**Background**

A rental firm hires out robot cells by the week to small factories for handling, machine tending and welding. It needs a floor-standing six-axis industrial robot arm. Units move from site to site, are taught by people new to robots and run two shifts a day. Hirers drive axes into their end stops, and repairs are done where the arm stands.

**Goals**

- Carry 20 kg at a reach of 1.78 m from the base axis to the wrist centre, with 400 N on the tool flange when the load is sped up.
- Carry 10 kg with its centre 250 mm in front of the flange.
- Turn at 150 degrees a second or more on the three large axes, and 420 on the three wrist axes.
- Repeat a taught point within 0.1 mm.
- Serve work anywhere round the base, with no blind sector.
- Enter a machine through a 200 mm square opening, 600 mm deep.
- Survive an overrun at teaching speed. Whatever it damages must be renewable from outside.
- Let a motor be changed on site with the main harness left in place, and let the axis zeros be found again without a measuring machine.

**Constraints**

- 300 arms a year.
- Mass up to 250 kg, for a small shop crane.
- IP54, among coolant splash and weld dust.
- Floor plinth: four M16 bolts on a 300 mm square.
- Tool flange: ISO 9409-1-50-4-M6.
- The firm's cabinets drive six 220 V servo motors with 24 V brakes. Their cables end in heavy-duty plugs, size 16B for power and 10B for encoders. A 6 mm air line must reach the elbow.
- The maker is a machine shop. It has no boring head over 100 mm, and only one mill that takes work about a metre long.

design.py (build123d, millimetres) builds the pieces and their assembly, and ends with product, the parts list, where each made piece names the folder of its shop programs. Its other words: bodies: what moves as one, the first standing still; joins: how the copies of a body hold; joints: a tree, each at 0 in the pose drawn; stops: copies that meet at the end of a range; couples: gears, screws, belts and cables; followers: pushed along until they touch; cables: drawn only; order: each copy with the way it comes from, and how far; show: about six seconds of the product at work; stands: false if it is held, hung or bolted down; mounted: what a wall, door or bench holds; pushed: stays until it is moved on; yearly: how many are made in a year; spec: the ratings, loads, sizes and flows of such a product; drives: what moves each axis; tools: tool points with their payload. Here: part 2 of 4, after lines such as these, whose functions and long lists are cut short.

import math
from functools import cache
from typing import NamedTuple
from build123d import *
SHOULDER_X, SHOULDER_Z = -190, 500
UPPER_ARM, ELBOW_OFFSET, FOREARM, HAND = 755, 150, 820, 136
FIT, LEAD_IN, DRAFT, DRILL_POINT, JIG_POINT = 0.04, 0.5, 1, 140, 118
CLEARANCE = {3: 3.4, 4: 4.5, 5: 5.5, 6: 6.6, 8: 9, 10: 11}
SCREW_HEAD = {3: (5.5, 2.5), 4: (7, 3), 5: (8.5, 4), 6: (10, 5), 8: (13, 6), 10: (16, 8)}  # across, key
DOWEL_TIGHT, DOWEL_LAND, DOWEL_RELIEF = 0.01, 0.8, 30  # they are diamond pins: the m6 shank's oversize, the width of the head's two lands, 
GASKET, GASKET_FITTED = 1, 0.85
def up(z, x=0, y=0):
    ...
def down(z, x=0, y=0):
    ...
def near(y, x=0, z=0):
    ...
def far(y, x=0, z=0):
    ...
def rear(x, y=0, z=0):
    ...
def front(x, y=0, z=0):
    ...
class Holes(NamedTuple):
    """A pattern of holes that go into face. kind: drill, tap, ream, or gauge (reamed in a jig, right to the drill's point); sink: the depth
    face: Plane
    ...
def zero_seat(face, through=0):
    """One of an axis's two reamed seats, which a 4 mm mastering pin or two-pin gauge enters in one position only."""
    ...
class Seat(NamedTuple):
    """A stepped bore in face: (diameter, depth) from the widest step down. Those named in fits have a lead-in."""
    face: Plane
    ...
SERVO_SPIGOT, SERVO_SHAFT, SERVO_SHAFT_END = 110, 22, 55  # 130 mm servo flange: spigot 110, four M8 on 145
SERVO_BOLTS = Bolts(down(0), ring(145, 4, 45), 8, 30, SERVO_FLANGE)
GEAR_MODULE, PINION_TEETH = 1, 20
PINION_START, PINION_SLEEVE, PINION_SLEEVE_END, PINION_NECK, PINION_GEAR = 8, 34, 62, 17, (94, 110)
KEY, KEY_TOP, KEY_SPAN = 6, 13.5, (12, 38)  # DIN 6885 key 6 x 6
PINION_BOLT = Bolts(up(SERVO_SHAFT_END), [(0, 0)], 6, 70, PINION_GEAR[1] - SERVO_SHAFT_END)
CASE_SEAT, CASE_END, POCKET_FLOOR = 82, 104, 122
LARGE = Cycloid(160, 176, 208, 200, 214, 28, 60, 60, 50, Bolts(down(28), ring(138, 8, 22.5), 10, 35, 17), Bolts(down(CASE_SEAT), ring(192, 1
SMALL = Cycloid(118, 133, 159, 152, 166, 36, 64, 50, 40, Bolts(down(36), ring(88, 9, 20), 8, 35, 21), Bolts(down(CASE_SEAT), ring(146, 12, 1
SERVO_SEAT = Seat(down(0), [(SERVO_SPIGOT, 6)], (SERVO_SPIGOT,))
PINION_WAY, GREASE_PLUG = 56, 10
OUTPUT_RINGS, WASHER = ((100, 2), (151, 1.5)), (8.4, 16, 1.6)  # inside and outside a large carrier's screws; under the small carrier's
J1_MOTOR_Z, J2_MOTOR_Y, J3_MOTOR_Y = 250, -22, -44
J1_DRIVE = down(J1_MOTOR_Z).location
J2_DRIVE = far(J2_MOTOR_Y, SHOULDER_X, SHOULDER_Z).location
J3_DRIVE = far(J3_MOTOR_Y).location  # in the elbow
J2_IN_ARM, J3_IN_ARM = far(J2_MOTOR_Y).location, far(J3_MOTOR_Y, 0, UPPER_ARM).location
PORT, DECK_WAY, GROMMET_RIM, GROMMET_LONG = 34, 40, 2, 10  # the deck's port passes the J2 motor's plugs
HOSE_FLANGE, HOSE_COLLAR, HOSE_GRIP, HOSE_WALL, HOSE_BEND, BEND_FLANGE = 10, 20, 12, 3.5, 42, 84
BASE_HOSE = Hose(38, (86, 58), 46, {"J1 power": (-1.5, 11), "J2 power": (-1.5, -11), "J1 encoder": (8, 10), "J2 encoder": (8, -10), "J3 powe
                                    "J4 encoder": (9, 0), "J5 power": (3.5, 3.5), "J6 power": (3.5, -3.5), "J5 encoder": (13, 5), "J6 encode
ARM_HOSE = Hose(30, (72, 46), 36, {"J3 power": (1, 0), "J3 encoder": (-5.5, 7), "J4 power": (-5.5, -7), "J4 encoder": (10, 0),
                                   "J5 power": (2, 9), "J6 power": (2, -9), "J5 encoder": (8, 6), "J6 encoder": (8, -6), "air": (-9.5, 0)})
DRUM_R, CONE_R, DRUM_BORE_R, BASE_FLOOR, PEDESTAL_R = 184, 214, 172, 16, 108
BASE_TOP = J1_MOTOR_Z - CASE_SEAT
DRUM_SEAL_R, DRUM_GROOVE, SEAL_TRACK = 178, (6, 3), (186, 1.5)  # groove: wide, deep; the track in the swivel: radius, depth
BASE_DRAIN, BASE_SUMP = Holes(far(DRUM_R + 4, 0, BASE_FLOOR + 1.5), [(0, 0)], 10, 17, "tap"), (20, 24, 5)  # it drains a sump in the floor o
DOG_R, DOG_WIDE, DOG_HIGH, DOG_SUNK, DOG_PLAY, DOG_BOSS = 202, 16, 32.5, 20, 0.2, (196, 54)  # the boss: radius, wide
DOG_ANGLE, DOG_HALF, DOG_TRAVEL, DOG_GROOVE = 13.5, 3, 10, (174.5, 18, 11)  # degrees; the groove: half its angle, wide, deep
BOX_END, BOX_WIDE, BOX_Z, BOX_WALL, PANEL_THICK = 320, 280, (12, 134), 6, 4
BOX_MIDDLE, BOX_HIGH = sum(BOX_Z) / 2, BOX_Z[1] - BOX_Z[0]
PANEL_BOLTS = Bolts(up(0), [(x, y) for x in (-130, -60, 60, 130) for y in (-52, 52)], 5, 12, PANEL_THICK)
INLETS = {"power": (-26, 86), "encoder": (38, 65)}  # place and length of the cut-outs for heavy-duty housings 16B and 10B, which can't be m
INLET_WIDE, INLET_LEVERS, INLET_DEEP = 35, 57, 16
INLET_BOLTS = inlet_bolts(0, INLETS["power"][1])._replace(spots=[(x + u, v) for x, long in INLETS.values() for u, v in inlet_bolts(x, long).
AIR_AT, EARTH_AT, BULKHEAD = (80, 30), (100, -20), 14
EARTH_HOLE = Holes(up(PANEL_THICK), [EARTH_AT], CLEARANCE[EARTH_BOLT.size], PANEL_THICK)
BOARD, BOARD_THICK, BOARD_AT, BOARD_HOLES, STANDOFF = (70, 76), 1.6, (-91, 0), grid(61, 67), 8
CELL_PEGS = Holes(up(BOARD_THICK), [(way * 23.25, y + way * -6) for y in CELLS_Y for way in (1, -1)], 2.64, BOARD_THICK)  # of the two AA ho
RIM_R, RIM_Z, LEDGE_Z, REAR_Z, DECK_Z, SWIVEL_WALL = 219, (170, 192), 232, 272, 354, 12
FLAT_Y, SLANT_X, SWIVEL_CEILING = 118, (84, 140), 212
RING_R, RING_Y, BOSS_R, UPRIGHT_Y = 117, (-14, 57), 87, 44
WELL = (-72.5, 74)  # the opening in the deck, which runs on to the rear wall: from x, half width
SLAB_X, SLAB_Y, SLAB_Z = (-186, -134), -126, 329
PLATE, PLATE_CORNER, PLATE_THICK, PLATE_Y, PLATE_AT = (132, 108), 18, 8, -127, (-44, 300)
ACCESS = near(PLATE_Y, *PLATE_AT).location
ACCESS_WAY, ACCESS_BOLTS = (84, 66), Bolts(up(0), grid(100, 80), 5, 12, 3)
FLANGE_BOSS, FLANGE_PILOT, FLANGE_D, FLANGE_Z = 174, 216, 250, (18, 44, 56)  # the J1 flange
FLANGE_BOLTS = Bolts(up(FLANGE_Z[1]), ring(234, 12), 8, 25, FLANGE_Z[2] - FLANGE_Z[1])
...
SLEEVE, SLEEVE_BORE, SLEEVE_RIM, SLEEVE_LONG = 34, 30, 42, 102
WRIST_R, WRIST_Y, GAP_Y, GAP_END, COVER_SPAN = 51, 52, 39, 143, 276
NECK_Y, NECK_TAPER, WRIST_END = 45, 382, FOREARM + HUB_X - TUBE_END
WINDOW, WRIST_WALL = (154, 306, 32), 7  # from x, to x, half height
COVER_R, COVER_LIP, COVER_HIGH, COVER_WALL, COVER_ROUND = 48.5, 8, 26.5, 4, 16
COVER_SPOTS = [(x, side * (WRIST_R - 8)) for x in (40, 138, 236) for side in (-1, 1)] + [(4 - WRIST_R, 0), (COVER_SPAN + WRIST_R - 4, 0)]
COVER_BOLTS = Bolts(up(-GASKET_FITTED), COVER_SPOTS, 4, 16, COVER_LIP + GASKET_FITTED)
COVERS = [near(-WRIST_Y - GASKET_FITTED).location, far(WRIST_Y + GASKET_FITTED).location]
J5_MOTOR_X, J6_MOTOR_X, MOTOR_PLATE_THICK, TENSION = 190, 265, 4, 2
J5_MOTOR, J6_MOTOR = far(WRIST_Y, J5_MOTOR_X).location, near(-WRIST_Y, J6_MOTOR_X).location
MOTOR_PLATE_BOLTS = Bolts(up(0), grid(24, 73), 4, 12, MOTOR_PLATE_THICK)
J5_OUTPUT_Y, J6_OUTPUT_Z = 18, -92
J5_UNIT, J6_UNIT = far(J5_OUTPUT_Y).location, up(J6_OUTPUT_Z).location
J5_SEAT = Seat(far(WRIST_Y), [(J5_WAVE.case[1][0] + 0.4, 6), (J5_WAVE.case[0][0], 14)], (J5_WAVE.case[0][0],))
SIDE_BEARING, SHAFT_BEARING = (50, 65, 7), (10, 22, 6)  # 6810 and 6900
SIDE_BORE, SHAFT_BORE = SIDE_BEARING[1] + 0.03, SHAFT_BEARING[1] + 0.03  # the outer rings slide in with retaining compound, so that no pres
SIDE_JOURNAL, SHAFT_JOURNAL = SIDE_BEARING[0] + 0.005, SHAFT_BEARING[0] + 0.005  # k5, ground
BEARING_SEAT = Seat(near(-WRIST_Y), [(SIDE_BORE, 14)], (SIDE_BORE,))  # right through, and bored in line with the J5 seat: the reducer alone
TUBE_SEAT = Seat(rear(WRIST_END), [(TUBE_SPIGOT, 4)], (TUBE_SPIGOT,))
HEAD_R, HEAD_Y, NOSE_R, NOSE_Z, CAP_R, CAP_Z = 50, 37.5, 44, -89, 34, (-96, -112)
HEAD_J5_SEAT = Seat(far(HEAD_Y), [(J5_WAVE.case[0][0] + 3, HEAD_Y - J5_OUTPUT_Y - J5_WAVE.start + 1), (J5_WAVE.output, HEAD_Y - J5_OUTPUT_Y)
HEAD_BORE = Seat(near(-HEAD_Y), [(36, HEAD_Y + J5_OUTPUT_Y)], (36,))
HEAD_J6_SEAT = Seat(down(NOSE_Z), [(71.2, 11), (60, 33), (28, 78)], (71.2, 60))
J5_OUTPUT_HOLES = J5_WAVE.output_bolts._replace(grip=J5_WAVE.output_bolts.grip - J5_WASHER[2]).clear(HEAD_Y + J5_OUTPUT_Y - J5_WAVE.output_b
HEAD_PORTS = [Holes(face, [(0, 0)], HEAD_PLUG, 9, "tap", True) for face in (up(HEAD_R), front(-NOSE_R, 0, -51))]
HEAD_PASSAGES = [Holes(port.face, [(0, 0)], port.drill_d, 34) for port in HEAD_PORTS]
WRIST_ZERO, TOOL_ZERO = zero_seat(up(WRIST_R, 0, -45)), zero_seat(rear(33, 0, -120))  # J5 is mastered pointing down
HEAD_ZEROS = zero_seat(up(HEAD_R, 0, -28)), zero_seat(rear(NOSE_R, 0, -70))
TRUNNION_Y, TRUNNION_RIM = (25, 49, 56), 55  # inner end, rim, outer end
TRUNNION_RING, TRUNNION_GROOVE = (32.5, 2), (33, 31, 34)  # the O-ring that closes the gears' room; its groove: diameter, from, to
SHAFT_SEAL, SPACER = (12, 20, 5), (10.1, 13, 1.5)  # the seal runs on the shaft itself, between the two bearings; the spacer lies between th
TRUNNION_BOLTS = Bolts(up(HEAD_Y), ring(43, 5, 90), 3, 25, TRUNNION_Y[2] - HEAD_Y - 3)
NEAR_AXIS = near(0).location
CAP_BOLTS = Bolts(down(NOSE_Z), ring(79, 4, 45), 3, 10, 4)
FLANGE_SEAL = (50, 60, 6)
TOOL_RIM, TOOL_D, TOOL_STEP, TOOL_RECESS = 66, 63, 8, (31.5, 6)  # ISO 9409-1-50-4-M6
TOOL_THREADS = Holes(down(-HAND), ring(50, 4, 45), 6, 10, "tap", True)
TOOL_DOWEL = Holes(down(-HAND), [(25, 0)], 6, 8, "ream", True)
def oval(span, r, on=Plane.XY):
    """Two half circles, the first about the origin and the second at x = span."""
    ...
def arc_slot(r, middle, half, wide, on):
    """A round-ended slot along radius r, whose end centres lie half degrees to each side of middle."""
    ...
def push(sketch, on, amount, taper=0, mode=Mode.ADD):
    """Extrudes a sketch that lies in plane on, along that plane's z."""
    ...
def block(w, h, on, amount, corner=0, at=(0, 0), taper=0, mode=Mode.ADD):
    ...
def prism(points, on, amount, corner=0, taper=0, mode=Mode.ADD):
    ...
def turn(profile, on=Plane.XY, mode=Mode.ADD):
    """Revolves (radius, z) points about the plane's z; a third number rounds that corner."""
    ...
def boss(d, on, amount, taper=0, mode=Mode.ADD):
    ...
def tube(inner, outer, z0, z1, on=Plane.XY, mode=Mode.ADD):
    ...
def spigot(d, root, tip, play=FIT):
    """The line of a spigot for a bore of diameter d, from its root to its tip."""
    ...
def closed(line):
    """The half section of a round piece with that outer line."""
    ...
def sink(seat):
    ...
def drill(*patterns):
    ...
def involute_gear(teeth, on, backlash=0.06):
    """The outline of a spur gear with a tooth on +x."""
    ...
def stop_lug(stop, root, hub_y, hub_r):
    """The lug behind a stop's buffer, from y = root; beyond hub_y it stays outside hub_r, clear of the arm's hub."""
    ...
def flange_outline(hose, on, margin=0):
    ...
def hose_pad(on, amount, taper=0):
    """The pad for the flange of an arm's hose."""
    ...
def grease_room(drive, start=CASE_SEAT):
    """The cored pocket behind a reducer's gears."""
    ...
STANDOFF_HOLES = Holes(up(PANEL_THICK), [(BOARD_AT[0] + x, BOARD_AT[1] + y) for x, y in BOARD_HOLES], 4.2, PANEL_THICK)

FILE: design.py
def make_connector_panel():
    with BuildPart() as panel:
        block(BOX_WIDE, BOX_HIGH, up(0), PANEL_THICK, 10)
        for x, long in INLETS.values():
            block(INLET_WIDE, long, up(0, x), PANEL_THICK, 3, mode=Mode.SUBTRACT)
        boss(BULKHEAD + 0.4, up(0, *AIR_AT), PANEL_THICK, mode=Mode.SUBTRACT)
        drill(PANEL_BOLTS.clear(), INLET_BOLTS.tapped(PANEL_THICK), EARTH_HOLE, STANDOFF_HOLES)
    return panel.part


def make_battery_board():
    with BuildPart() as board:
        block(*BOARD, up(0), BOARD_THICK)
        drill(Holes(up(BOARD_THICK), BOARD_HOLES, 3.2, BOARD_THICK), CELL_PEGS)
    return board.part


# ================================================================ swivel
def well_outline(inset):
    """The swivel's side view above its ledge: level deck, slanted back."""
    slope = (DECK_Z - REAR_Z) / (SLANT_X[1] - SLANT_X[0])
    back = inset * (math.hypot(1, slope) - 1) / slope
    return [(-RIM_R, RIM_Z[0]), (RIM_R, RIM_Z[0]), (RIM_R, REAR_Z - inset), (SLANT_X[1] - back, REAR_Z - inset), (SLANT_X[0] - back, DECK_Z - inset), (-RIM_R, DECK_Z - inset)]


@cache
def swivel_foot():
    with BuildPart() as foot:
        low, high = RIM_Z
        turn([(0, low), (RIM_R - 0.3, low, 2), (RIM_R, (low + high) / 2), (RIM_R - 0.3, high, 3), (DRUM_R + 0.5, high, 5), (DRUM_R - 0.2, LEDGE_Z), (0, LEDGE_Z)])
    return foot.part


@cache
def swivel_body():
    with BuildPart() as tower:
        turn([(0, LEDGE_Z - 10), (DRUM_R - 0.5, LEDGE_Z - 10), (DRUM_R - 0.5, DECK_Z), (0, DECK_Z)])
        prism(well_outline(0), near(FLAT_Y), 2 * FLAT_Y, mode=Mode.INTERSECT)
        fillet([e for e in tower.edges() if e.bounding_box().min.Z > DECK_Z - 1], 4)
    with BuildPart() as shield:  # the curved web in front of the shoulder motor
        with BuildSketch(near(RING_Y[0] + 10)) as wall:
            with BuildLine():
                ThreePointArc((SLAB_X[0], SLAB_Z), (-224, 376), (-268, 424))
                ThreePointArc((-268, 424), (-296, 466), (-307, 510))
                Line((-307, 510), (-297, 510))
                ThreePointArc((-297, 510), (-286, 470), (-259, 432))
                ThreePointArc((-259, 432), (-214, 384), (-180, DECK_Z - 2))
                Polyline((-180, DECK_Z - 2), (-160, DECK_Z - 2), (-160, SLAB_Z), (SLAB_X[0], SLAB_Z))
            make_face()
        push(wall.sketch, near(0), 10 + RING_Y[0] - SLAB_Y - 2)
        with BuildSketch(rear(-320)) as edge:
            with BuildLine():
                Spline((SLAB_Y, DECK_Z - 4), (-82, 358), (-54, 378), (-37, 421), (-26, 465), (-17, 512))
                Polyline((-17, 512), (-17, 520), (SLAB_Y - 5, 520), (SLAB_Y - 5, DECK_Z - 4), (SLAB_Y, DECK_Z - 4))
            make_face()
        push(edge.sketch, rear(0), 170, mode=Mode.SUBTRACT)
    with BuildPart() as body:
        add([swivel_foot(), tower.part])
        with BuildSketch(near(UPRIGHT_Y)) as upright:
            with BuildLine():
                ThreePointArc((-176, 228), (-212, 312), (-263, 378))
                Polyline((-263, 378), (-288, 440), (SHOULDER_X, SHOULDER_Z), (-78, 478), (-73, DECK_Z - 6), (-174, DECK_Z - 6), (-176, 228))
            make_face()
        push(upright.sketch, near(0), UPRIGHT_Y - RING_Y[0] - 1)
        axis = far(0, SHOULDER_X, SHOULDER_Z)
        prism(UPRIGHT_POCKET, near(UPRIGHT_Y), UPRIGHT_Y - RING_Y[0] - 17, 5, mode=Mode.SUBTRACT)
        turn([(0, J2_MOTOR_Y), (BOSS_R - 2, J2_MOTOR_Y), (BOSS_R, RING_Y[0]), (RING_R, RING_Y[0], 5), (RING_R, RING_Y[1], 2), (0, RING_Y[1])], axis)
        add(shield.part)
        block(SLAB_X[1] - SLAB_X[0], -SLAB_Y, up(SLAB_Z), DECK_Z - SLAB_Z, 4, (sum(SLAB_X) / 2, SLAB_Y / 2))
        prism([(-110, DECK_Z - 6), (76, DECK_Z - 6), (30, 446), (-56, 446), (-68, 420), (-88, 392)], near(GUARD_Y), SWIVEL_WALL, 4)  # guard behind the J1 motor
        block(PLATE[0] - 2, PLATE[1] - 2, Plane(ACCESS), -14, PLATE_CORNER - 1)
        hose_pad(SWIVEL_OUTLET, -6)
        x0, x1, y1, high = RING_BLOCK
        block(x1 - x0, y1 - RING_Y[0], up(SHOULDER_Z + RING_R - 6), high - RING_R + 6, 2, (SHOULDER_X + (x0 + x1) / 2, (y1 + RING_Y[0]) / 2 + 1))
        add([stop_lug(stop, UPRIGHT_Y - 8, RING_Y[1] - 1, HUB_R + 2) for stop in J2_STOPS])
    return body.part


@cache
def swivel_well(stock=0):
    """The room round the J1 motor."""
    with BuildPart() as room:
        inner = FLAT_Y - SWIVEL_WALL
        prism(well_outline(SWIVEL_WALL), near(inner), 2 * inner)
        block(RIM_R - WELL[0], 2 * WELL[1], up(LEDGE_Z), DECK_Z + 14 - LEDGE_Z, 14, ((WELL[0] + RIM_R) / 2, 0))
        boss(2 * DRUM_BORE_R, up(LEDGE_Z), DECK_Z + 14 - LEDGE_Z, mode=Mode.INTERSECT)
        block(*ACCESS_WAY, Plane(ACCESS).offset(6), -40, 8)
        boss(DECK_WAY, DECK_PORT.offset(6), -24)
        push(flange_outline(BASE_HOSE, FLOOR_INLET.offset(stock)), FLOOR_INLET, -INLET_RISE - stock, mode=Mode.SUBTRACT)
    return room.part


@cache
def swivel_underside(stock=0, bottom=RIM_Z[0]):
    seat = J1_MOTOR_Z - FLANGE_Z[1] - stock
    with BuildPart() as room:
        turn([(0, bottom), (DRUM_BORE_R, bottom), (DRUM_BORE_R, SWIVEL_CEILING, 4), (FLANGE_D / 2 + 6, SWIVEL_CEILING), (FLANGE_D / 2 + 3 - stock / 2, seat), (FLANGE_PILOT / 2 - 3, seat), (FLANGE_PILOT / 2 - 3, LEDGE_Z + 1), (0, LEDGE_Z + 1)])
    return room.part


FLANGE_SEAT = Seat(up(FLANGE_Z[1]), [(FLANGE_PILOT, FLANGE_Z[1] - FLANGE_Z[0])], (FLANGE_PILOT,)).at(J1_DRIVE)
J2_OUTPUT_SEAT = LARGE.output_seat(RING_Y[1] - J2_MOTOR_Y).at(J2_DRIVE)
LARGE_OUTPUT_HOLES = LARGE.output_bolts.clear(LARGE.output_z - LARGE.output_bolts.grip)
LARGE_MOTOR_SEAT = SERVO_SEAT._replace(steps=SERVO_SEAT.steps + [(PINION_WAY, LARGE.output_z)])
OUTLET_SEAT, OUTLET_THREADS = Seat(SWIVEL_OUTLET, [(ARM_HOSE.way, SWIVEL_WALL + 4)]), ARM_HOSE.bolts.at(SWIVEL_OUTLET.location).tapped(SWIVEL_WALL + 4)
FLOOR_THICK = LEDGE_Z + INLET_RISE - SWIVEL_CEILING
FLOOR_SEAT = Seat(down(-FLOOR_THICK - 6), [(BASE_HOSE.way, FLOOR_THICK + 6)]).at(FLOOR_INLET.location)  # the flange's collar hangs down into it
FLOOR_THREADS, STOP_LID_THREADS = BASE_HOSE.bolts.at(FLOOR_INLET.location).tapped(), STOP_LID_BOLTS.at(STOP_HATCH).tapped(STOP_LID_SUNK)
RING_HOLE = Holes(front(SHOULDER_X + RING_BLOCK[0], -1, SHOULDER_Z + 128), [(0, 0)], 6, 8, blind=True)
WEEP_HOLE = Holes(far(FLAT_Y, -60, LEDGE_Z + 5), [(0, 0)], 8, SWIVEL_WALL)  # drains the open well


def make_swivel():
    with BuildPart() as swivel:
        add(swivel_body())
        add([swivel_well(), swivel_underside()], mode=Mode.SUBTRACT)
        boss(2 * SEAL_TRACK[0], up(RIM_Z[0]), SEAL_TRACK[1], mode=Mode.SUBTRACT)
        for seat in (FLANGE_SEAT, J2_OUTPUT_SEAT, LARGE_MOTOR_SEAT.at(J2_DRIVE), OUTLET_SEAT, FLOOR_SEAT):
            sink(seat)
        push(arc_slot(DOG_R, DOG_ANGLE, *DOG_GROOVE[:2], up(RIM_Z[0])), up(0), DOG_GROOVE[2], mode=Mode.SUBTRACT)
        push(arc_slot(DOG_R, DOG_ANGLE, *DOG_WINDOW[:2], up(RIM_Z[0])), up(0), DOG_WINDOW[2], mode=Mode.SUBTRACT)
        push(flange_outline(BASE_HOSE, FLOOR_INLET, 1), FLOOR_INLET, REAR_Z - FLOOR_INLET.origin.Z, mode=Mode.SUBTRACT)
        drill(FLANGE_BOLTS.at(J1_DRIVE).tapped(), FLANGE_PIN.at(J1_DRIVE).tight, LARGE_OUTPUT_HOLES.at(J2_DRIVE), LARGE.output_pin.at(J2_DRIVE).sliding, SERVO_BOLTS.at(J2_DRIVE).tapped(), J2_FILL.at(J2_DRIVE),
              ACCESS_BOLTS.at(ACCESS).tapped(), OUTLET_THREADS, FLOOR_THREADS, STOP_LID_THREADS, *[stop.thread for stop in J2_STOPS], *SWIVEL_ZEROS, RING_HOLE, WEEP_HOLE)
    return swivel.part


def make_inlet_gasket():
    with BuildPart() as gasket:
        push(flange_outline(BASE_HOSE, up(0)), up(0), GASKET)
        drill(Holes(up(GASKET), [(0, 0)], BASE_HOSE.way, GASKET), Holes(up(GASKET), BASE_HOSE.bolts.spots, CLEARANCE[BASE_HOSE.bolts.size], GASKET))
    return gasket.part


def stop_lid_plug(wider=0):
    return arc_slot(DOG_R, 0, DOG_WINDOW[0], DOG_WINDOW[1] - 2 * DOG_PLAY + wider, up(0, -STOP_LID_R))


def make_stop_lid():
    """Its plug fills the window and carries on the groove's roof, which keeps the dog down."""
    with BuildPart() as lid:
        block(*STOP_LID, up(0), STOP_LID_BOLTS.grip, STOP_LID_CORNER)
        push(stop_lid_plug(), up(0), -STOP_LID_SUNK)
        drill(STOP_LID_BOLTS.clear())
    return lid.part


J1_FLANGE_SEAT = LARGE.output_seat(FLANGE_Z[2])
PILOT_R = (FLANGE_PILOT - 0.15) / 2
J1_FLANGE_LINE = [(FLANGE_BOSS / 2 - 1, 0), (FLANGE_BOSS / 2, 1), (FLANGE_BOSS / 2, FLANGE_Z[0]), (PILOT_R - 1, FLANGE_Z[0]), (PILOT_R, FLANGE_Z[0] + 1), (PILOT_R, FLANGE_Z[1]),
                  (FLANGE_D / 2, FLANGE_Z[1]), (FLANGE_D / 2, FLANGE_Z[2] - LEAD_IN), (FLANGE_D / 2 - LEAD_IN, FLANGE_Z[2])]


def make_j1_flange():
    with BuildPart() as flange:
        turn(closed(J1_FLANGE_LINE))
        sink(J1_FLANGE_SEAT)
        sink(LARGE_MOTOR_SEAT)
        drill(LARGE_OUTPUT_HOLES, LARGE.output_pin.sliding, SERVO_BOLTS.tapped(), FLANGE_BOLTS.clear(), FLANGE_PIN.sliding, J1_FILL)
    return flange.part


ACCESS_HOLES = ACCESS_BOLTS.clear(PLATE_THICK - ACCESS_BOLTS.grip)


def make_access_plate():
    with BuildPart() as lid:
        block(*PLATE, up(0), PLATE_THICK, PLATE_CORNER)
        drill(ACCESS_HOLES)
    return lid.part


PINION_LINE = [(PINION_SLEEVE / 2 - 1, PINION_START), (PINION_SLEEVE / 2, PINION_START + 1), (PINION_SLEEVE / 2, PINION_SLEEVE_END - 6), (PINION_NECK / 2, PINION_SLEEVE_END + 4), (PINION_NECK / 2, PINION_GEAR[0])]
PINION_SEAT = Seat(down(PINION_START), [(SERVO_SHAFT, SERVO_SHAFT_END - PINION_START)], (SERVO_SHAFT,))
CHIP_ROOM, KEY_PLAY = (2 * KEY_TOP + 2, KEY_SPAN[1] + 2, SERVO_SHAFT_END - 4), 0.3  # the groove in which the keyway ends: diameter, from, to


def make_input_pinion():
    with BuildPart() as pinion:
        turn(closed(PINION_LINE))
        push(involute_gear(PINION_TEETH, up(PINION_GEAR[0])), up(0), PINION_GEAR[1] - PINION_GEAR[0])
        sink(PINION_SEAT)
        tube(0, *CHIP_ROOM, mode=Mode.SUBTRACT)
        block(KEY_TOP + KEY_PLAY, KEY, up(PINION_START), CHIP_ROOM[1] - PINION_START, at=((KEY_TOP + KEY_PLAY) / 2, 0), mode=Mode.SUBTRACT)
        drill(PINION_BOLT.clear())
    return pinion.part


STOP_HOLES = STOP_BOLTS.clear(STOP_SEAT_Y - STOP_FACE_Y - STOP_BOLTS.grip)
STOP_ZERO = zero_seat(near(-STOP_BLOCK[1] / 2, 0, STOP_SEAT_Y - J3_ZERO_Y), STOP_BLOCK[1])  # the pin passes through it into the elbow's rib


def make_stop_block():
    with BuildPart() as stop:
        block(*STOP_BLOCK, up(0), STOP_SEAT_Y - STOP_FACE_Y, STOP_CORNER)
        drill(STOP_HOLES, STOP_ZERO)
    return stop.part


STUD_LINE = [(BUFFER_STUD[0] / 2 - 0.7, -BUFFER_STUD[1]), (BUFFER_STUD[0] / 2, 0.7 - BUFFER_STUD[1]), (BUFFER_STUD[0] / 2, 0), (CUP / 2, 0)]
CUP_SEATS = {axis: Seat(up(CUP_HIGH), [(bore, CUP_HIGH - 2 * CUP_FLOOR), (BUFFER[0], CUP_HIGH - CUP_FLOOR)]) for axis, bore in CUP_BORES.items()}


def buffer_cup(axis):
    with BuildPart() as cup:
        turn(closed([*STUD_LINE, (CUP / 2, CUP_HIGH)]))
        tube(STUD_RELIEF[0], CUP, -STUD_RELIEF[1], 0, mode=Mode.SUBTRACT)
        sink(CUP_SEATS[axis])
    return cup.part


def make_j2_buffer_cup():
    return buffer_cup("J2")


def make_j3_buffer_cup():
    return buffer_cup("J3")


# ================================================================ upper arm
def arm_outline(on, inset=0):
    """Two hubs and the hollow arcs that run from each to the waist."""
    touch = []
    for r, z in ((HUB_R, 0), (TOP_HUB_R, UPPER_ARM)):
        sweep = ((WAIST_Z - z) ** 2 + WAIST ** 2 - r ** 2) / (2 * (r - WAIST))
        share = (r - inset) / (r + sweep)
        touch.append(((WAIST + sweep) * share, z + (WAIST_Z - z) * share))
    with BuildSketch(on) as sketch:
        with BuildLine():
            for way in (1, -1):
                for (x, z), heading in zip(touch, (-1, 1)):
                    TangentArc((way * (WAIST - inset), WAIST_Z), (way * x, z), tangent=(0, heading))
            for (x, z), tip in zip(touch, (inset - HUB_R, UPPER_ARM + TOP_HUB_R - inset)):
                ThreePointArc((x, z), (0, tip), (-x, z))
        make_face()
    return sketch.sketch


def arm_flank(ys, shift, way):
    """The slightly slanted plane of the arm's near (-1) or far (1) side, looking into the arm."""
    return Plane((0, ys[0] + shift, 0), (1, 0, 0), (0, -way * UPPER_ARM, way * (ys[1] - ys[0])))


@cache
def arm_body(stock=0):
    with BuildPart() as shank:
        for way in (1, -1):
            push(arm_outline(near(ARM_PARTING)), near(0), way * 50, DRAFT)
        split(bisect_by=arm_flank(ARM_NEAR_Y, 0, -1))
        split(bisect_by=arm_flank(ARM_FAR_Y, 0, 1))
        sides = shank.faces().filter_by(GeomType.PLANE).sort_by(Axis.Y)
        fillet(sides[0].edges(), 11)
        fillet(shank.faces().filter_by(GeomType.PLANE).sort_by(Axis.Y)[-1].edges(), 14)
    with BuildPart() as body:
        add(shank.part)
        boss(2 * HUB_R - 1.2, near(100), 100 - ARM_SEAM_Y + stock, DRAFT)
        boss(2 * TOP_HUB_R - 1.2, near(96, 0, UPPER_ARM), 96 - ARM_SEAM_Y, DRAFT)
        boss(SMALL.flange + 2, near(ARM_SEAM_Y, 0, UPPER_ARM), ARM_SEAM_Y - J3_MOTOR_Y - CASE_SEAT + stock, DRAFT)
        for face, d, *_ in HUB_COVERS:
            boss(d + 3, face.offset(-12), 12 + stock, 3 * DRAFT)
        for port in ARM_PORTS:
            boss(BEND_FLANGE + 8, port.offset(-18), 18 + stock, 3 * DRAFT)
        for place in ARM_STOPS:
            block(*STOP_PAD, Plane(place).offset(-18), 18 + STOP_SEAT_Y - STOP_PAD_Y, 8, taper=2 * DRAFT)
    return body.part


@cache
def arm_room(stock=0):
    with BuildPart() as room:
        push(arm_outline(near(ARM_FAR_Y[0]), ARM_WALL + 1), near(0), ARM_FAR_Y[0] - ARM_NEAR_Y[1])
        split(bisect_by=arm_flank(ARM_NEAR_Y, ARM_WALL, -1))
        split(bisect_by=arm_flank(ARM_FAR_Y, -ARM_WALL, 1))
        boss(2 * HUB_R - 16, far(0), 200, mode=Mode.SUBTRACT)
        boss(2 * TOP_HUB_R - 16, far(0, 0, UPPER_ARM), 200, mode=Mode.SUBTRACT)
        fillet(room.edges(), 7)
        for place in ARM_STOPS:
            block(*STOP_BLOCK, Plane(place), -29, 8, taper=3 * DRAFT, mode=Mode.SUBTRACT)  # bosses for the stops' screws
        boss(EARTH_BOSS, ARM_EARTH.face.offset(-14), 14 + stock, 3 * DRAFT, Mode.SUBTRACT)
        for port in ARM_PORTS:
            boss(ARM_WAY, port.offset(-30), 30 + stock)
    return room.part

def hub_pockets(stock=0):
    with BuildPart() as pockets:
        for face, _, d, floor in HUB_COVERS:
            turn([(0, stock), (d / 2, stock), (d / 2 - 2, floor - face.origin.Y, 8), (0, floor - face.origin.Y)], face)
    return pockets.part


def make_upper_arm():
    with BuildPart() as arm:
        add(arm_body())
        add([arm_room(), hub_pockets(), grease_room(LARGE).moved(J2_IN_ARM), grease_room(SMALL).moved(J3_IN_ARM)], mode=Mode.SUBTRACT)
        for drive, place in ((LARGE, J2_IN_ARM), (SMALL, J3_IN_ARM)):
            sink(drive.case_seat.at(place))
            drill(drive.case_bolts.at(place).tapped(), drive.case_pin.at(place).tight)
        for place in ARM_STOPS:
            block(*[size + STOP_PLAY for size in STOP_BLOCK], Plane(place), STOP_SEAT_Y - STOP_PAD_Y, STOP_CORNER, mode=Mode.SUBTRACT)
        drill(*[b.tapped() for b in HUB_BOLTS], *ARM_PORT_THREADS, ARM_EARTH.tapped(), *[STOP_BOLTS.at(p).tapped() for p in ARM_STOPS], *ARM_DRAINS, ARM_ZERO)
    return arm.part


def hub_cover(k):
    with BuildPart() as cover:
        boss(HUB_COVERS[k][1], up(0), COVER_THICK)
        drill(HUB_BOLTS[k]._replace(face=up(0)).clear())
    return cover.part


def make_shoulder_cover():
    return hub_cover(0)


def make_top_cover():
    return hub_cover(1)


# ================================================================ elbow
def housing_flats(inset, start):
    """Takes the two flats off the J4 housing, or off the room inside it."""
    prism([(FAR_FLAT_X - inset / 2, WEB_Y - inset), (200, WEB_Y - inset), (200, 90), (FAR_FLAT_X - 32 - inset / 2, 90)], up(0), 300, mode=Mode.SUBTRACT)
    prism([(start, NEAR_FLAT + inset), (200, NEAR_FLAT + inset), (200, -90), (start, -90)], up(0), 300, mode=Mode.SUBTRACT)


@cache
def elbow_body(stock=0, more=0):
    axis = rear(0, 0, ELBOW_OFFSET)
    with BuildPart() as housing:
        turn(closed([(HOUSING_R, HOUSING_X[0] - stock - more), (HOUSING_R, HOUSING_X[1] + stock + more)]), axis)
        housing_flats(0, GEARBOX_X[1])
    with BuildPart() as rib:
        block(*J3_RIB, near(0, 0, 2 - BARREL_R), -LUG_Y, 3, taper=DRAFT)
        turn([(0, BARREL_Y[1] - 1), (TOP_HUB_R + 2, BARREL_Y[1] - 1), (TOP_HUB_R + 2.5, LUG_Y), (0, LUG_Y)], far(0), Mode.SUBTRACT)
    with BuildPart() as body:
        add(housing.part)
        turn([(0, BARREL_Y[0]), (BARREL_R, BARREL_Y[0], 4), (BARREL_R + 1.2, 0), (BARREL_R, BARREL_Y[1], 2), (0, BARREL_Y[1])], far(0))
        with BuildSketch(near(0)) as web:
            with BuildLine():
                ThreePointArc((-96, 0), (-112, 58), (-152, 92))
                Polyline((-152, 92), (-152, 132), (108, 132), (94, 0), (-96, 0))
            make_face()
        for y in (-BARREL_Y[0], 0.5 - WEB_Y):
            push(web.sketch, near(0), y, 2 * DRAFT)
        wide = GEARBOX_X[1] - GEARBOX_X[0] + 2
        lean = -GEARBOX_Y * math.tan(math.radians(DRAFT))
        block(wide + 2 * lean, GEARBOX_HIGH + 2 * lean, near(0, GEARBOX_X[0] + wide / 2, ELBOW_OFFSET), -GEARBOX_Y, taper=DRAFT)
        hose_pad(ELBOW_INLET.offset(-20), 20 + stock, 3 * DRAFT)
        block(*J4_BAR_PAD[:2], Plane(J4_BAR_SEAT).offset(-10), 10 + J4_BAR_PAD[2], 6, J4_BAR_PAD_AT, taper=3 * DRAFT)
        for way in (1, -1):
            block(*J4_LUG, near(0, J4_LUG_X, ELBOW_OFFSET - HOUSING_R), way * 16, 4, taper=3 * DRAFT)
        add([rib.part, *[stop_lug(stop, 0, BARREL_Y[1] - 1, TOP_HUB_R + 2) for stop in J3_STOPS]])
        turn([(0, J3_MOTOR_Y - stock), (RECESS_R, J3_MOTOR_Y - stock), (RECESS_R + 1, -90), (0, -90)], far(0), Mode.SUBTRACT)
    return body.part


@cache
def elbow_room(stock=0, beyond=0):
    r, start = HOUSING_R - HOUSING_WALL, HOUSING_X[0] + J4_SEAT.steps[-1][1]
    way, end = (GEARBOX_X[0] + 10, GEARBOX_X[1] - GEARBOX_WALL + 1), GEARBOX_Y + GEARBOX_WALL
    with BuildPart() as room:
        turn([(0, start), (r, start, 4), (r, HOUSING_X[1] + beyond), (0, HOUSING_X[1] + beyond)], rear(0, 0, ELBOW_OFFSET))
        housing_flats(HOUSING_WALL, GEARBOX_X[1] - 4)
        boss(2 * RECESS_R + 16, far(-90), 180, mode=Mode.SUBTRACT)
        block(way[1] - way[0], BELT_WAY, near(-30, sum(way) / 2, ELBOW_OFFSET), -end - 30)
        block(*J4_OPENING, rear(way[1] - 1, end + J4_OPENING[0] / 2, ELBOW_OFFSET), GEARBOX_WALL + stock)
        for y, z in PLUG_BOLTS.spots:
            block(*PLUG_RIB[:2], Plane(PLUG_PLATE), -PLUG_RIB[2], 3, (y, z + math.copysign(4, z)), mode=Mode.SUBTRACT)
        boss(PORT + 2, CHEEK_PORT.offset(-14), -29)
        block(PORT + 2, 29, up(CHEEK_PORT.origin.Z, CHEEK_PORT.origin.X, -20.5), 50)
    return room.part


J3_OUTPUT_SEAT = SMALL.output_seat(BARREL_Y[1] - J3_MOTOR_Y).at(J3_DRIVE)
J3_MOTOR_SEAT = SERVO_SEAT._replace(steps=SERVO_SEAT.steps + [(PINION_WAY, SMALL.output_z)]).at(J3_DRIVE)
J3_OUTPUT_HOLES = SMALL.output_bolts.clear(9)._replace(head=WASHER[1] + 1, sink=9 + WASHER[2]).at(J3_DRIVE)
INLET_SEAT, INLET_THREADS = Seat(ELBOW_INLET, [(ARM_HOSE.way, 18)]), ARM_HOSE.bolts.at(ELBOW_INLET.location).tapped(15)
PORT_SEATS = [Seat(J4_PORT, [(PORT, HOUSING_WALL + 2)]), Seat(CHEEK_PORT, [(PORT, 15)])]


def make_elbow_housing():
    with BuildPart() as elbow:
        add(elbow_body())
        block(20, 2 * GEARBOX_HIGH, near(NEAR_FLAT, GEARBOX_X[1] + 10, ELBOW_OFFSET), NEAR_FLAT - GEARBOX_Y, mode=Mode.SUBTRACT)
        add(elbow_room(), mode=Mode.SUBTRACT)
        block(J4_BAR_PAD[0] + 8, J4_BAR[1] + STOP_PLAY, Plane(J4_BAR_SEAT), J4_BAR_PAD[2] + 1, at=J4_BAR_PAD_AT, mode=Mode.SUBTRACT)
        for seat in (J3_OUTPUT_SEAT, J3_MOTOR_SEAT, J4_SEAT, INLET_SEAT, *PORT_SEATS):
            sink(seat)
        drill(J3_OUTPUT_HOLES, SMALL.output_pin.at(J3_DRIVE).sliding, SERVO_BOLTS.at(J3_DRIVE).tapped(), J3_FILL.at(J3_DRIVE), J3_PASSAGE.at(J3_DRIVE), J4_WAVE.case_bolts.at(J4_UNIT).tapped(), J4_FIXED_STOP,
              J4_PLATE_BOLTS.at(J4_MOTOR).tapped(), BELT_GAUGE, LID_BOLTS.at(ELBOW_LID).tapped(), INLET_THREADS, *[stop.thread for stop in J3_STOPS], *ELBOW_ZEROS, *ELBOW_FIXTURE,
              PLUG_BOLTS.at(PLUG_PLATE).tapped(), J4_BAR_BOLT.at(J4_BAR_SEAT).tapped())
    return elbow.part


def slots(bolts, thick):
    """The slots in a motor plate by which its belt is tensioned."""
    with BuildSketch(up(0)) as sketch:
        with Locations(*bolts.spots):
            SlotCenterToCenter(2 * TENSION, CLEARANCE[bolts.size])
    push(sketch.sketch, up(0), thick, mode=Mode.SUBTRACT)


def make_j4_motor_plate():
    with BuildPart() as lid:
        block(*J4_PLATE, up(0), J4_PLATE_THICK, 3)
        boss(MINI_SPIGOT + 0.2, up(0), J4_PLATE_THICK, mode=Mode.SUBTRACT)
        slots(J4_PLATE_BOLTS, J4_PLATE_THICK)
        drill(MINI_BOLTS.tapped(J4_PLATE_THICK))
    return lid.part


def make_j4_gasket():
    with BuildPart() as gasket:
        block(*J4_PLATE, up(0), GASKET, 3)
        block(*J4_OPENING, up(0), GASKET, 3, (GEARBOX_Y + GEARBOX_WALL + J4_OPENING[0] / 2 - J4_MOTOR_Y, 0), mode=Mode.SUBTRACT)
        drill(Holes(up(GASKET), J4_PLATE_BOLTS.spots, CLEARANCE[J4_PLATE_BOLTS.size], GASKET))
    return gasket.part


def lid_outline(inset=0):
    with BuildSketch() as sketch:
        Circle(HOUSING_R - inset)
        with Locations(((WEB_Y + NEAR_FLAT) / 2, 0)):
            Rectangle(WEB_Y - NEAR_FLAT - 2 * inset, 2 * HOUSING_R + 2, mode=Mode.INTERSECT)
    return sketch.sketch


def make_lid_gasket():
    with BuildPart() as gasket:
        push(lid_outline(), up(0), GASKET)
        push(lid_outline(HOUSING_WALL), up(0), GASKET, mode=Mode.SUBTRACT)
        drill(Holes(up(GASKET), LID_BOLTS.spots, CLEARANCE[LID_BOLTS.size], GASKET))
    return gasket.part


def make_elbow_lid():
    with BuildPart() as lid:
        push(lid_outline(), up(0), LID_THICK)
        drill(LID_BOLTS.clear(), Holes(up(LID_THICK), [LID_AIR_AT], BULKHEAD + 0.4, LID_THICK))
    return lid.part


def make_plug_plate():
    with BuildPart() as bracket:
        boss(2 * (HOUSING_R - HOUSING_WALL - 2), up(0), PLUG_PLATE_THICK)
        block(PLUG_PLATE_Y[1] - PLUG_PLATE_Y[0], 2 * HOUSING_R, up(0, sum(PLUG_PLATE_Y) / 2), PLUG_PLATE_THICK, mode=Mode.INTERSECT)
        drill(PLUG_BOLTS.clear(), *[Holes(up(PLUG_PLATE_THICK), [(coupler.y, z) for z in PLUG_ROWS.values()], coupler.thread + 0.3, PLUG_PLATE_THICK) for coupler in COUPLERS.values()])
    return bracket.part


SEAL_RING_SEAT = Seat(down(0), [(J4_WAVE.case[0][0], 5.5), (HUB_D + 0.5, SEAL_RING_LONG)], (J4_WAVE.case[0][0],))
SEAL_RING_LINE = [(HOUSING_R, 0), (HOUSING_R, SEAL_RING_LONG)]


def make_seal_ring():
    with BuildPart() as shroud:
        turn(closed(SEAL_RING_LINE))
        sink(SEAL_RING_SEAT)
        tube(0, *X_GROOVE, mode=Mode.SUBTRACT)
    return shroud.part


def make_j4_stop_bar():
    with BuildPart() as stop:
        block(*J4_BAR[:2], up(0), J4_BAR[2])
        drill(J4_BAR_BOLT.clear())
    return stop.part


# ================================================================ forearm
J4_IN_HUB = FOREARM_HUB.inverse() * J4_UNIT
HUB_OUTPUT_HOLES = J4_WAVE.output_bolts.clear(HUB_THICK + 4 - 3 - J4_WAVE.output_bolts.grip).at(J4_IN_HUB)
HUB_SEAT = Seat(down(0), [(J4_WAVE.output, HUB_X - J4_OUTPUT_X), (SLEEVE, HUB_THICK + 4)], (J4_WAVE.output, SLEEVE))

HUB_RIM = HUB_D / 2
HUB_LINE = [(HUB_RIM - LEAD_IN, 0), (HUB_RIM, 2), (HUB_RIM, HUB_THICK - 1), (HUB_RIM - 1, HUB_THICK), *spigot(HUB_SPIGOT, HUB_THICK, HUB_THICK + 4, 2 * FIT)]
SLEEVE_R, SLEEVE_TOP = (SLEEVE - FIT) / 2, HUB_THICK + 4
SLEEVE_LINE = [(SLEEVE_R - 0.25, SLEEVE_TOP - SLEEVE_LONG), (SLEEVE_R - 0.25, 4), (SLEEVE_R, 5), (SLEEVE_R, SLEEVE_TOP), (SLEEVE_RIM / 2, SLEEVE_TOP), (SLEEVE_RIM / 2, SLEEVE_TOP + 3)]


def make_forearm_hub():
    with BuildPart() as hub:
        turn(closed(HUB_LINE))
        sink(HUB_SEAT)
        push(arc_slot(J4_STOP_R, 90, *J4_GROOVE[:2], up(0)), up(0), J4_GROOVE[2], mode=Mode.SUBTRACT)
        drill(HUB_OUTPUT_HOLES, J4_WAVE.pin.at(J4_IN_HUB).tight, COLLAR_BOLTS.tapped(), COLLAR_PIN.tight)
    return hub.part


def make_cable_sleeve():
    with BuildPart() as sleeve:
        turn([(SLEEVE_BORE / 2, SLEEVE_LINE[0][1]), *SLEEVE_LINE, (SLEEVE_BORE / 2, SLEEVE_LINE[-1][1])])
    return sleeve.part


@cache
def tube_body(stock=0):
    flange, rim, (wide, root, tip) = HUB_THICK + TUBE_FLANGE, COLLAR / 2, TUBE_RIB
    with BuildPart() as rib:
        turn(closed([(TUBE_ROOT / 2 + root, flange), (TUBE_TIP / 2 + tip, TUBE_END - 8)]))
        block(wide, COLLAR / 2, up(flange, 0, COLLAR / 4), TUBE_END - flange, taper=DRAFT, mode=Mode.INTERSECT)
    with BuildPart() as body:
        turn([(0, HUB_THICK - stock), (rim + stock + 0.5 * bool(stock), HUB_THICK - stock), (rim + stock, flange), (TUBE_ROOT / 2 + 9, flange), (TUBE_ROOT / 2, flange + 20, 30),
              (TUBE_TIP / 2, TUBE_END), (TUBE_TIP / 2 - 0.2, TUBE_END + 4 + stock), (0, TUBE_END + 4 + stock)])
        block(*TUBE_PAD[:2], up(flange, 0, rim - 1 - TUBE_PAD[1] / 2), TUBE_PAD[2], 4, taper=3 * DRAFT)
        add(rib.part)
    return body.part


@cache
def tube_room(stock=0):
    with BuildPart() as room:
        turn([(0, HUB_THICK - stock), (HUB_SPIGOT / 2 - 2, HUB_THICK - stock), (HUB_SPIGOT / 2 - 2, 90), (TUBE_TIP / 2 - TUBE_WALL, TUBE_END - TUBE_DISC - 3), (TUBE_WAY / 2, TUBE_END - TUBE_DISC - 3),
              (TUBE_WAY / 2, TUBE_END + 4 + stock), (0, TUBE_END + 4 + stock)])
    return room.part


TUBE_FLOOR, TUBE_NOSE = 72, spigot(TUBE_SPIGOT, TUBE_END, TUBE_END + 4)
TUBE_PILOT = Seat(down(HUB_THICK), [(HUB_SPIGOT, 5)], (HUB_SPIGOT,))
COLLAR_HOLES = COLLAR_BOLTS.clear(TUBE_FLANGE - COLLAR_BOLTS.grip + 6)


def make_forearm_tube():
    with BuildPart() as forearm:
        add(tube_body())
        add(tube_room(), mode=Mode.SUBTRACT)
        turn([(TUBE_ROOT, TUBE_END), *TUBE_NOSE, (TUBE_ROOT, TUBE_END + 4)], mode=Mode.SUBTRACT)
        boss(TUBE_FLOOR, up(TUBE_END - TUBE_DISC), -4, mode=Mode.SUBTRACT)
        sink(TUBE_PILOT)
        block(J4_BLOCK[0] + STOP_PLAY, TUBE_FLANGE + 2, Plane(J4_BLOCK_SEAT), 10, mode=Mode.SUBTRACT)
        drill(COLLAR_HOLES, COLLAR_PIN.sliding, TUBE_BOLTS.clear(), TUBE_PIN.sliding, TUBE_ZERO, J4_BLOCK_BOLT.at(J4_BLOCK_SEAT).tapped())
    return forearm.part


def make_j4_stop_block():
    with BuildPart() as stop:
        block(*J4_BLOCK[:2], up(0), J4_BLOCK[2])
        drill(J4_BLOCK_BOLT.clear())
    return stop.part


# ================================================================ wrist
TUBE_IN_WRIST = Pos(FOREARM, 0, -ELBOW_OFFSET) * FOREARM_HUB


@cache
def wrist_body(stock=0):
    with BuildPart() as neck:
        lean = WRIST_R * math.tan(math.radians(DRAFT))
        with BuildSketch(rear(COVER_SPAN - 20)) as section:
            Polygon(*[(y * (NECK_Y - lean * abs(z)), z * WRIST_R) for y, z in ((1, -1), (1, 0), (1, 1), (-1, 1), (-1, 0), (-1, -1))], align=None)
            fillet([v for v in section.vertices() if abs(v.Y) > 1], 13)
        push(section.sketch, rear(0), WRIST_END + stock - COVER_SPAN + 20)
        turn([(0, 0), (65, 0), (65, NECK_TAPER, 20), (TUBE_TIP / 2 + 1, WRIST_END), (TUBE_TIP / 2 - 1, WRIST_END + 4), (0, WRIST_END + 4)], rear(0), Mode.INTERSECT)
    with BuildPart() as body:
        push(oval(COVER_SPAN, WRIST_R, near(WRIST_Y + stock)), near(0), 2 * (WRIST_Y + stock))
        add(neck.part)
        for way in (1, -1):
            block(2 * GAP_END, 2 * GAP_Y, up(0), way * (WRIST_R + 1), 14, taper=-DRAFT, mode=Mode.SUBTRACT)
    return body.part


@cache
def wrist_room(stock=0):
    x0, x1, z = WINDOW
    with BuildPart() as room:
        block(2 * (NECK_Y - WRIST_WALL), 2 * (WRIST_R - WRIST_WALL), rear(x0), NECK_TAPER - x0, 9)
        block(x1 - x0, 2 * z, near(WRIST_Y + stock, (x0 + x1) / 2), 2 * (WRIST_Y + stock), 5)
        turn([(0, NECK_TAPER), (34, NECK_TAPER), (TUBE_WAY / 2, NECK_TAPER + 14), (TUBE_WAY / 2, WRIST_END + stock), (0, WRIST_END + stock)], rear(0))
    return room.part


J5_THREADS = J5_WAVE.case_bolts.at(J5_UNIT).tapped(8)


def make_wrist_housing():
    with BuildPart() as wrist:
        add(wrist_body())
        add(wrist_room(), mode=Mode.SUBTRACT)
        for seat in (J5_SEAT, BEARING_SEAT, TUBE_SEAT):
            sink(seat)
        drill(*[COVER_BOLTS.at(c).tapped() for c in COVERS], *[MOTOR_PLATE_BOLTS.at(m).tapped() for m in (J5_MOTOR, J6_MOTOR)],
              J5_THREADS, TUBE_BOLTS.at(TUBE_IN_WRIST).tapped(), TUBE_PIN.at(TUBE_IN_WRIST).tight, WRIST_ZERO)
    return wrist.part


def cover_room(stock=0):
    with BuildPart() as hollow:
        push(oval(COVER_SPAN, COVER_R - COVER_WALL + stock * math.tan(math.radians(2 * DRAFT)), up(-stock)), up(0), COVER_HIGH - COVER_WALL + stock, 2 * DRAFT)
        fillet(hollow.edges().group_by(Axis.Z)[-1], COVER_ROUND - COVER_WALL)
        for x, y in COVER_SPOTS:
            boss(17, up(COVER_HIGH, x, y), -COVER_HIGH - stock, 2 * DRAFT, Mode.SUBTRACT)
    return hollow.part


def cover_body(stock=0):
    with BuildPart() as cover:
        push(oval(COVER_SPAN, COVER_R), up(0), COVER_HIGH, 2 * DRAFT)
        fillet(cover.edges().group_by(Axis.Z)[-1], COVER_ROUND)
        push(oval(COVER_SPAN, WRIST_R + stock * math.tan(math.radians(2 * DRAFT)), up(-stock)), up(0), COVER_LIP + stock, 2 * DRAFT)
    return cover.part


COVER_HOLES = COVER_BOLTS.clear(COVER_HIGH - COVER_BOLTS.grip + GASKET_FITTED)._replace(head=12)


def make_wrist_cover():
    with BuildPart() as cover:
        add(cover_body())
        add(cover_room(), mode=Mode.SUBTRACT)
        drill(COVER_HOLES)
    return cover.part


def make_wrist_gasket():
    with BuildPart() as gasket:
        with BuildSketch():
            add(oval(COVER_SPAN, WRIST_R))
            add(oval(COVER_SPAN, WRIST_R - 6), mode=Mode.SUBTRACT)
            with Locations(*COVER_SPOTS):
                Circle(4)
                Circle(CLEARANCE[COVER_BOLTS.size] / 2, mode=Mode.SUBTRACT)
        extrude(amount=GASKET)
    return gasket.part


def make_wrist_motor_plate():
    with BuildPart() as lid:
        with BuildSketch() as sketch:
            Rectangle(MINI + 2, MINI + 2)
            Rectangle(40, 83)
            fillet(sketch.vertices(), 3)
            Circle(MINI_SPIGOT / 2 + 0.1, mode=Mode.SUBTRACT)
        extrude(amount=MOTOR_PLATE_THICK)
        slots(MOTOR_PLATE_BOLTS, MOTOR_PLATE_THICK)
        drill(MINI_BOLTS.tapped(MOTOR_PLATE_THICK))
    return lid.part


@cache
def head_body(stock=0):
    wide = HEAD_Y + stock
    with BuildPart() as body:
        turn([(0, -wide), (HEAD_R - wide / 50, -wide), (HEAD_R, 0), (HEAD_R - wide / 50, wide), (0, wide)], far(0))
        turn([(0, NOSE_Z - stock), (NOSE_R, NOSE_Z - stock), (NOSE_R, -40, 60), (HEAD_R - 1, -4), (0, -4)])
        block(4 * HEAD_R, 2 * wide, up(HEAD_R), -2 * HAND, mode=Mode.INTERSECT)
    return body.part


def make_head():
    with BuildPart() as head:
        add(head_body())
        for seat in (HEAD_J5_SEAT, HEAD_BORE, HEAD_J6_SEAT):
            sink(seat)
        drill(J5_OUTPUT_HOLES, J5_WAVE.pin.at(J5_UNIT).tight, TRUNNION_BOLTS.at(NEAR_AXIS).tapped(), J6_WAVE.case_bolts.at(J6_UNIT).tapped(), CAP_BOLTS.tapped(),
              *HEAD_PORTS, *HEAD_PASSAGES, *HEAD_ZEROS)
    return head.part


TRUNNION_SEATS = [Seat(up(TRUNNION_Y[2]), [(SHAFT_BORE, SHAFT_BEARING[2]), (18, TRUNNION_Y[2] - TRUNNION_Y[0])], (SHAFT_BORE,)),
                  Seat(down(TRUNNION_Y[0]), [(SHAFT_BORE, SHAFT_BEARING[2]), (SHAFT_SEAL[1], SHAFT_BEARING[2] + 1 + SHAFT_SEAL[2])], (SHAFT_BORE, SHAFT_SEAL[1]))]

TRUNNION_LINE = [*spigot(HEAD_BORE.steps[0][0], HEAD_Y, TRUNNION_Y[0])[::-1], (SIDE_JOURNAL / 2 - LEAD_IN, HEAD_Y), (SIDE_JOURNAL / 2, HEAD_Y + LEAD_IN), (SIDE_JOURNAL / 2, TRUNNION_Y[1]),
                 (TRUNNION_RIM / 2, TRUNNION_Y[1]), (TRUNNION_RIM / 2, TRUNNION_Y[2] - LEAD_IN), (TRUNNION_RIM / 2 - LEAD_IN, TRUNNION_Y[2])]


def make_trunnion():
    with BuildPart() as trunnion:
        turn(closed(TRUNNION_LINE))
        for seat in TRUNNION_SEATS:
            sink(seat)
        tube(TRUNNION_GROOVE[0], TRUNNION_RIM, *TRUNNION_GROOVE[1:], mode=Mode.SUBTRACT)
        drill(TRUNNION_BOLTS.clear(3))
    return trunnion.part


SHAFT_ENDS = 9, WRIST_Y + pulley_z(WRIST_MINI) + PULLEY_LONG
SHAFT_KEYS = SHAFT_ENDS[0] + 7, SHAFT_ENDS[1] - PULLEY_LONG / 2  # their middles
SHAFT_R, SHAFT_COLLAR, SHAFT_SHOULDERS = SHAFT_JOURNAL / 2, SHAFT_SEAL[0], (TRUNNION_Y[0] + SHAFT_BEARING[2], TRUNNION_Y[2] - SHAFT_BEARING[2])
SHAFT_LINE = [*spigot(INPUT_SHAFT + FIT / 2, TRUNNION_Y[0] - 1, SHAFT_ENDS[0])[::-1], (SHAFT_R, TRUNNION_Y[0]), (SHAFT_R, SHAFT_SHOULDERS[0]), (SHAFT_COLLAR / 2, SHAFT_SHOULDERS[0]),
              (SHAFT_COLLAR / 2, SHAFT_SHOULDERS[1] - 1), (SHAFT_COLLAR / 2 - 0.3, SHAFT_SHOULDERS[1]), (SHAFT_R, SHAFT_SHOULDERS[1]), (SHAFT_R, TRUNNION_Y[2]),
              *spigot(INPUT_SHAFT + FIT / 2, TRUNNION_Y[2] + 1, SHAFT_ENDS[1])]


def key_seat(z):
    """The floor of the keyway on the +x side of a 10 mm shaft, about its middle z; x runs along it."""
    return Plane((INPUT_KEY[1] - INPUT_KEY[0], 0, z), (0, 0, 1), (1, 0, 0))


def key_shape(on, mode=Mode.ADD):
    span = INPUT_KEY_LONG - INPUT_KEY[0]
    push(oval(span, INPUT_KEY[0] / 2, Plane(on.location * Pos(-span / 2, 0))), on, INPUT_KEY[0], mode=mode)


def make_j6_shaft():
    with BuildPart() as shaft:
        turn(closed(SHAFT_LINE))
        for z in SHAFT_KEYS:
            key_shape(key_seat(z), Mode.SUBTRACT)
    return shaft.part


CAP_SEAT = Seat(down(CAP_Z[1]), [(FLANGE_SEAL[1], FLANGE_SEAL[2]), (FLANGE_SEAL[0] + 3, NOSE_Z + 2 - CAP_Z[1])], (FLANGE_SEAL[1],))

CAP_LINE = [*spigot(HEAD_J6_SEAT.steps[0][0], NOSE_Z, NOSE_Z + 2)[::-1], (NOSE_R, NOSE_Z), (NOSE_R, CAP_Z[0] + 1), (NOSE_R - 1, CAP_Z[0]), (CAP_R, CAP_Z[0]), (CAP_R, CAP_Z[1] + 1), (CAP_R - 1, CAP_Z[1])]


def make_nose_cap():
    with BuildPart() as cap:
        turn(closed(CAP_LINE))
        block(4 * NOSE_R, 2 * HEAD_Y, up(0), -HAND, mode=Mode.INTERSECT)
        sink(CAP_SEAT)
        drill(CAP_BOLTS.clear(3))
    return cap.part


TOOL_SEAT = Seat(down(-HAND), [TOOL_RECESS], TOOL_RECESS[:1])
TOOL_HOLES = J6_WAVE.output_bolts.clear(HAND + J6_OUTPUT_Z - J6_WAVE.output_bolts.grip).at(J6_UNIT)
OUTPUT_PILOT, SEAL_R = (20, 3), FLANGE_SEAL[0] / 2
TOOL_LINE = [*spigot(OUTPUT_PILOT[0], J6_OUTPUT_Z, J6_OUTPUT_Z + OUTPUT_PILOT[1] - 0.5)[::-1], (SEAL_R - LEAD_IN, J6_OUTPUT_Z), (SEAL_R, J6_OUTPUT_Z - 2), (SEAL_R, CAP_Z[1] - 1), (TOOL_RIM / 2 - 1, CAP_Z[1] - 1),
             (TOOL_RIM / 2, CAP_Z[1] - 2), (TOOL_RIM / 2, TOOL_STEP - HAND + 1), (TOOL_RIM / 2 - 1, TOOL_STEP - HAND), *spigot(TOOL_D, TOOL_STEP - HAND, -HAND)]


def make_tool_flange():
    with BuildPart() as flange:
        turn(closed(TOOL_LINE))
        sink(TOOL_SEAT)
        drill(TOOL_HOLES, J6_WAVE.pin.at(J6_UNIT).tight, TOOL_THREADS, TOOL_DOWEL, TOOL_ZERO)
    return flange.part


# ================================================================ bought parts
def socket(key, top, depth):
    with BuildSketch(up(top)) as hexagon:
        RegularPolygon(key / 2, 6, major_radius=False)
    push(hexagon.sketch, up(0), -depth, mode=Mode.SUBTRACT)


@cache
def cap_screw(size, length):
    (head, key), r, edge = SCREW_HEAD[size], size / 2, 0.12 * size
    with BuildPart() as screw:
        turn([(0, -length), (r - edge, -length), (r, edge - length), (r, 0), (head / 2, 0), (head / 2, 0.9 * size), (head / 2 - 0.1 * size, size), (0, size)])
        socket(key, size, 0.55 * size)
    return screw.part

@cache
def set_screw(size, length):
    r, edge = size / 2, 0.12 * size
    with BuildPart() as screw:
        turn([(0, -length), (r - edge, -length), (r, edge - length), (r, 0), (0, 0)])
        socket(size / 2, 0, size / 2)
    return screw.part


@cache
def dowel(d, length):
    r = d / 2
    with BuildPart() as pin:
        turn([(0, 0), (r - 0.6, 0), (r, 0.6), (r, length - 0.6), (r - 0.6, length), (0, length)])
    return pin.part


@cache
def diamond_pin(d, length, sunk):
    """A locating pin with a round shank. Its head bears on two lands, at +y and -y, and is relieved along x."""
    shank, head, land = (d + DOWEL_TIGHT) / 2, (d - FIT) / 2, DOWEL_LAND / 2
    waist = land + head * math.tan(math.radians(DOWEL_RELIEF))
    with BuildPart() as pin:
        turn(closed(spigot(d, sunk, length)))
        prism([(waist, 0), (land, head), (-land, head), (-waist, 0), (-land, -head), (land, -head)], up(sunk), length - sunk, mode=Mode.INTERSECT)
        turn(closed([(shank - LEAD_IN, 0), (shank, LEAD_IN), (shank, sunk)]))
    return pin.part


@cache
def plain_ring(inner, outer, high):
    with BuildPart() as part:
        tube(inner, outer, 0, high)
    return part.part


def bearing_rings(bore, outside, wide):
    split_at = bore + 0.32 * (outside - bore)
    return plain_ring(bore, split_at, wide), plain_ring(split_at + 0.1, outside, wide)


@cache
def o_ring(bore, cord):
    with BuildPart() as part:
        Torus((bore + cord) / 2, cord / 2)
    return part.part


def o_ring_groove(bore, cord, on):
    tube(bore + cord - 1.4 * cord, bore + cord + 1.4 * cord, -0.8 * cord, 0, on, Mode.SUBTRACT)


@cache
def lip_seal(shaft, outside, wide):
    r, out = shaft / 2, outside / 2
    with BuildPart() as seal:
        turn([(out, 0), (out, wide), (r + 1, wide), (r - 0.25, 0.3 * wide), (r + 0.6, 0.1 * wide), (r + 1.8, 0.1 * wide), (r + 2.2, wide - 1.5), (out - 1.5, wide - 1.5), (out - 1.5, 0)])
    return seal.part


def make_drum_seal():
    inner, outer, floor, track = DRUM_SEAL_R - DRUM_GROOVE[0] / 2, DRUM_SEAL_R + DRUM_GROOVE[0] / 2, BASE_TOP - DRUM_GROOVE[1], RIM_Z[0] + SEAL_TRACK[1]
    with BuildPart() as seal:
        turn([(inner, floor), (outer, floor), (outer, BASE_TOP), (outer - 1, BASE_TOP + 1), (outer + 1, track + 1), (outer - 3, track + 1), (inner, BASE_TOP)])
    return seal.part


def make_x_ring():
    (bore, cord), waist = X_RING, 0.4
    inner, outer, half = bore / 2 + 0.1, bore / 2 + 0.1 + cord, cord / 2
    with BuildPart() as seal:
        turn([(inner, -half), (inner + half, waist - half), (outer, -half), (outer - waist, 0), (outer, half), (inner + half, half - waist), (inner, half), (inner + waist, 0)])
    return seal.part


def make_drain_plug():
    with BuildPart() as plug:
        add(set_screw(BASE_DRAIN.d, 10))
        boss(4, up(-10), 3, mode=Mode.SUBTRACT)  # the filter lies between this bore and the socket
    return plug.part


SERVO_RING = SERVO_SPIGOT + 2, 2


def sunk_key(key, r, z, long):
    """A key (wide, top) on the +x side of a bought shaft, from radius r."""
    block(key[1] - r, key[0] - FIT, up(z), long, at=((key[1] + r) / 2, 0))


def keyway(key, z, long):
    block(key[1] + KEY_PLAY, key[0], up(z), long, at=((key[1] + KEY_PLAY) / 2, 0), mode=Mode.SUBTRACT)


def rotor_line(shaft, end, drum, span, gap=0):
    """Half section of a motor's rotor, or with gap of the room in which it turns."""
    r, (back, face) = shaft / 2 + gap, span
    return [(0, back - 14 - gap), (r, back - 14 - gap), (r, back - gap), (drum / 2 + 10 * gap, back - gap), (drum / 2 + 10 * gap, face + gap), (r, face + gap), (r, end - LEAD_IN), (r - LEAD_IN, end), (0, end)]
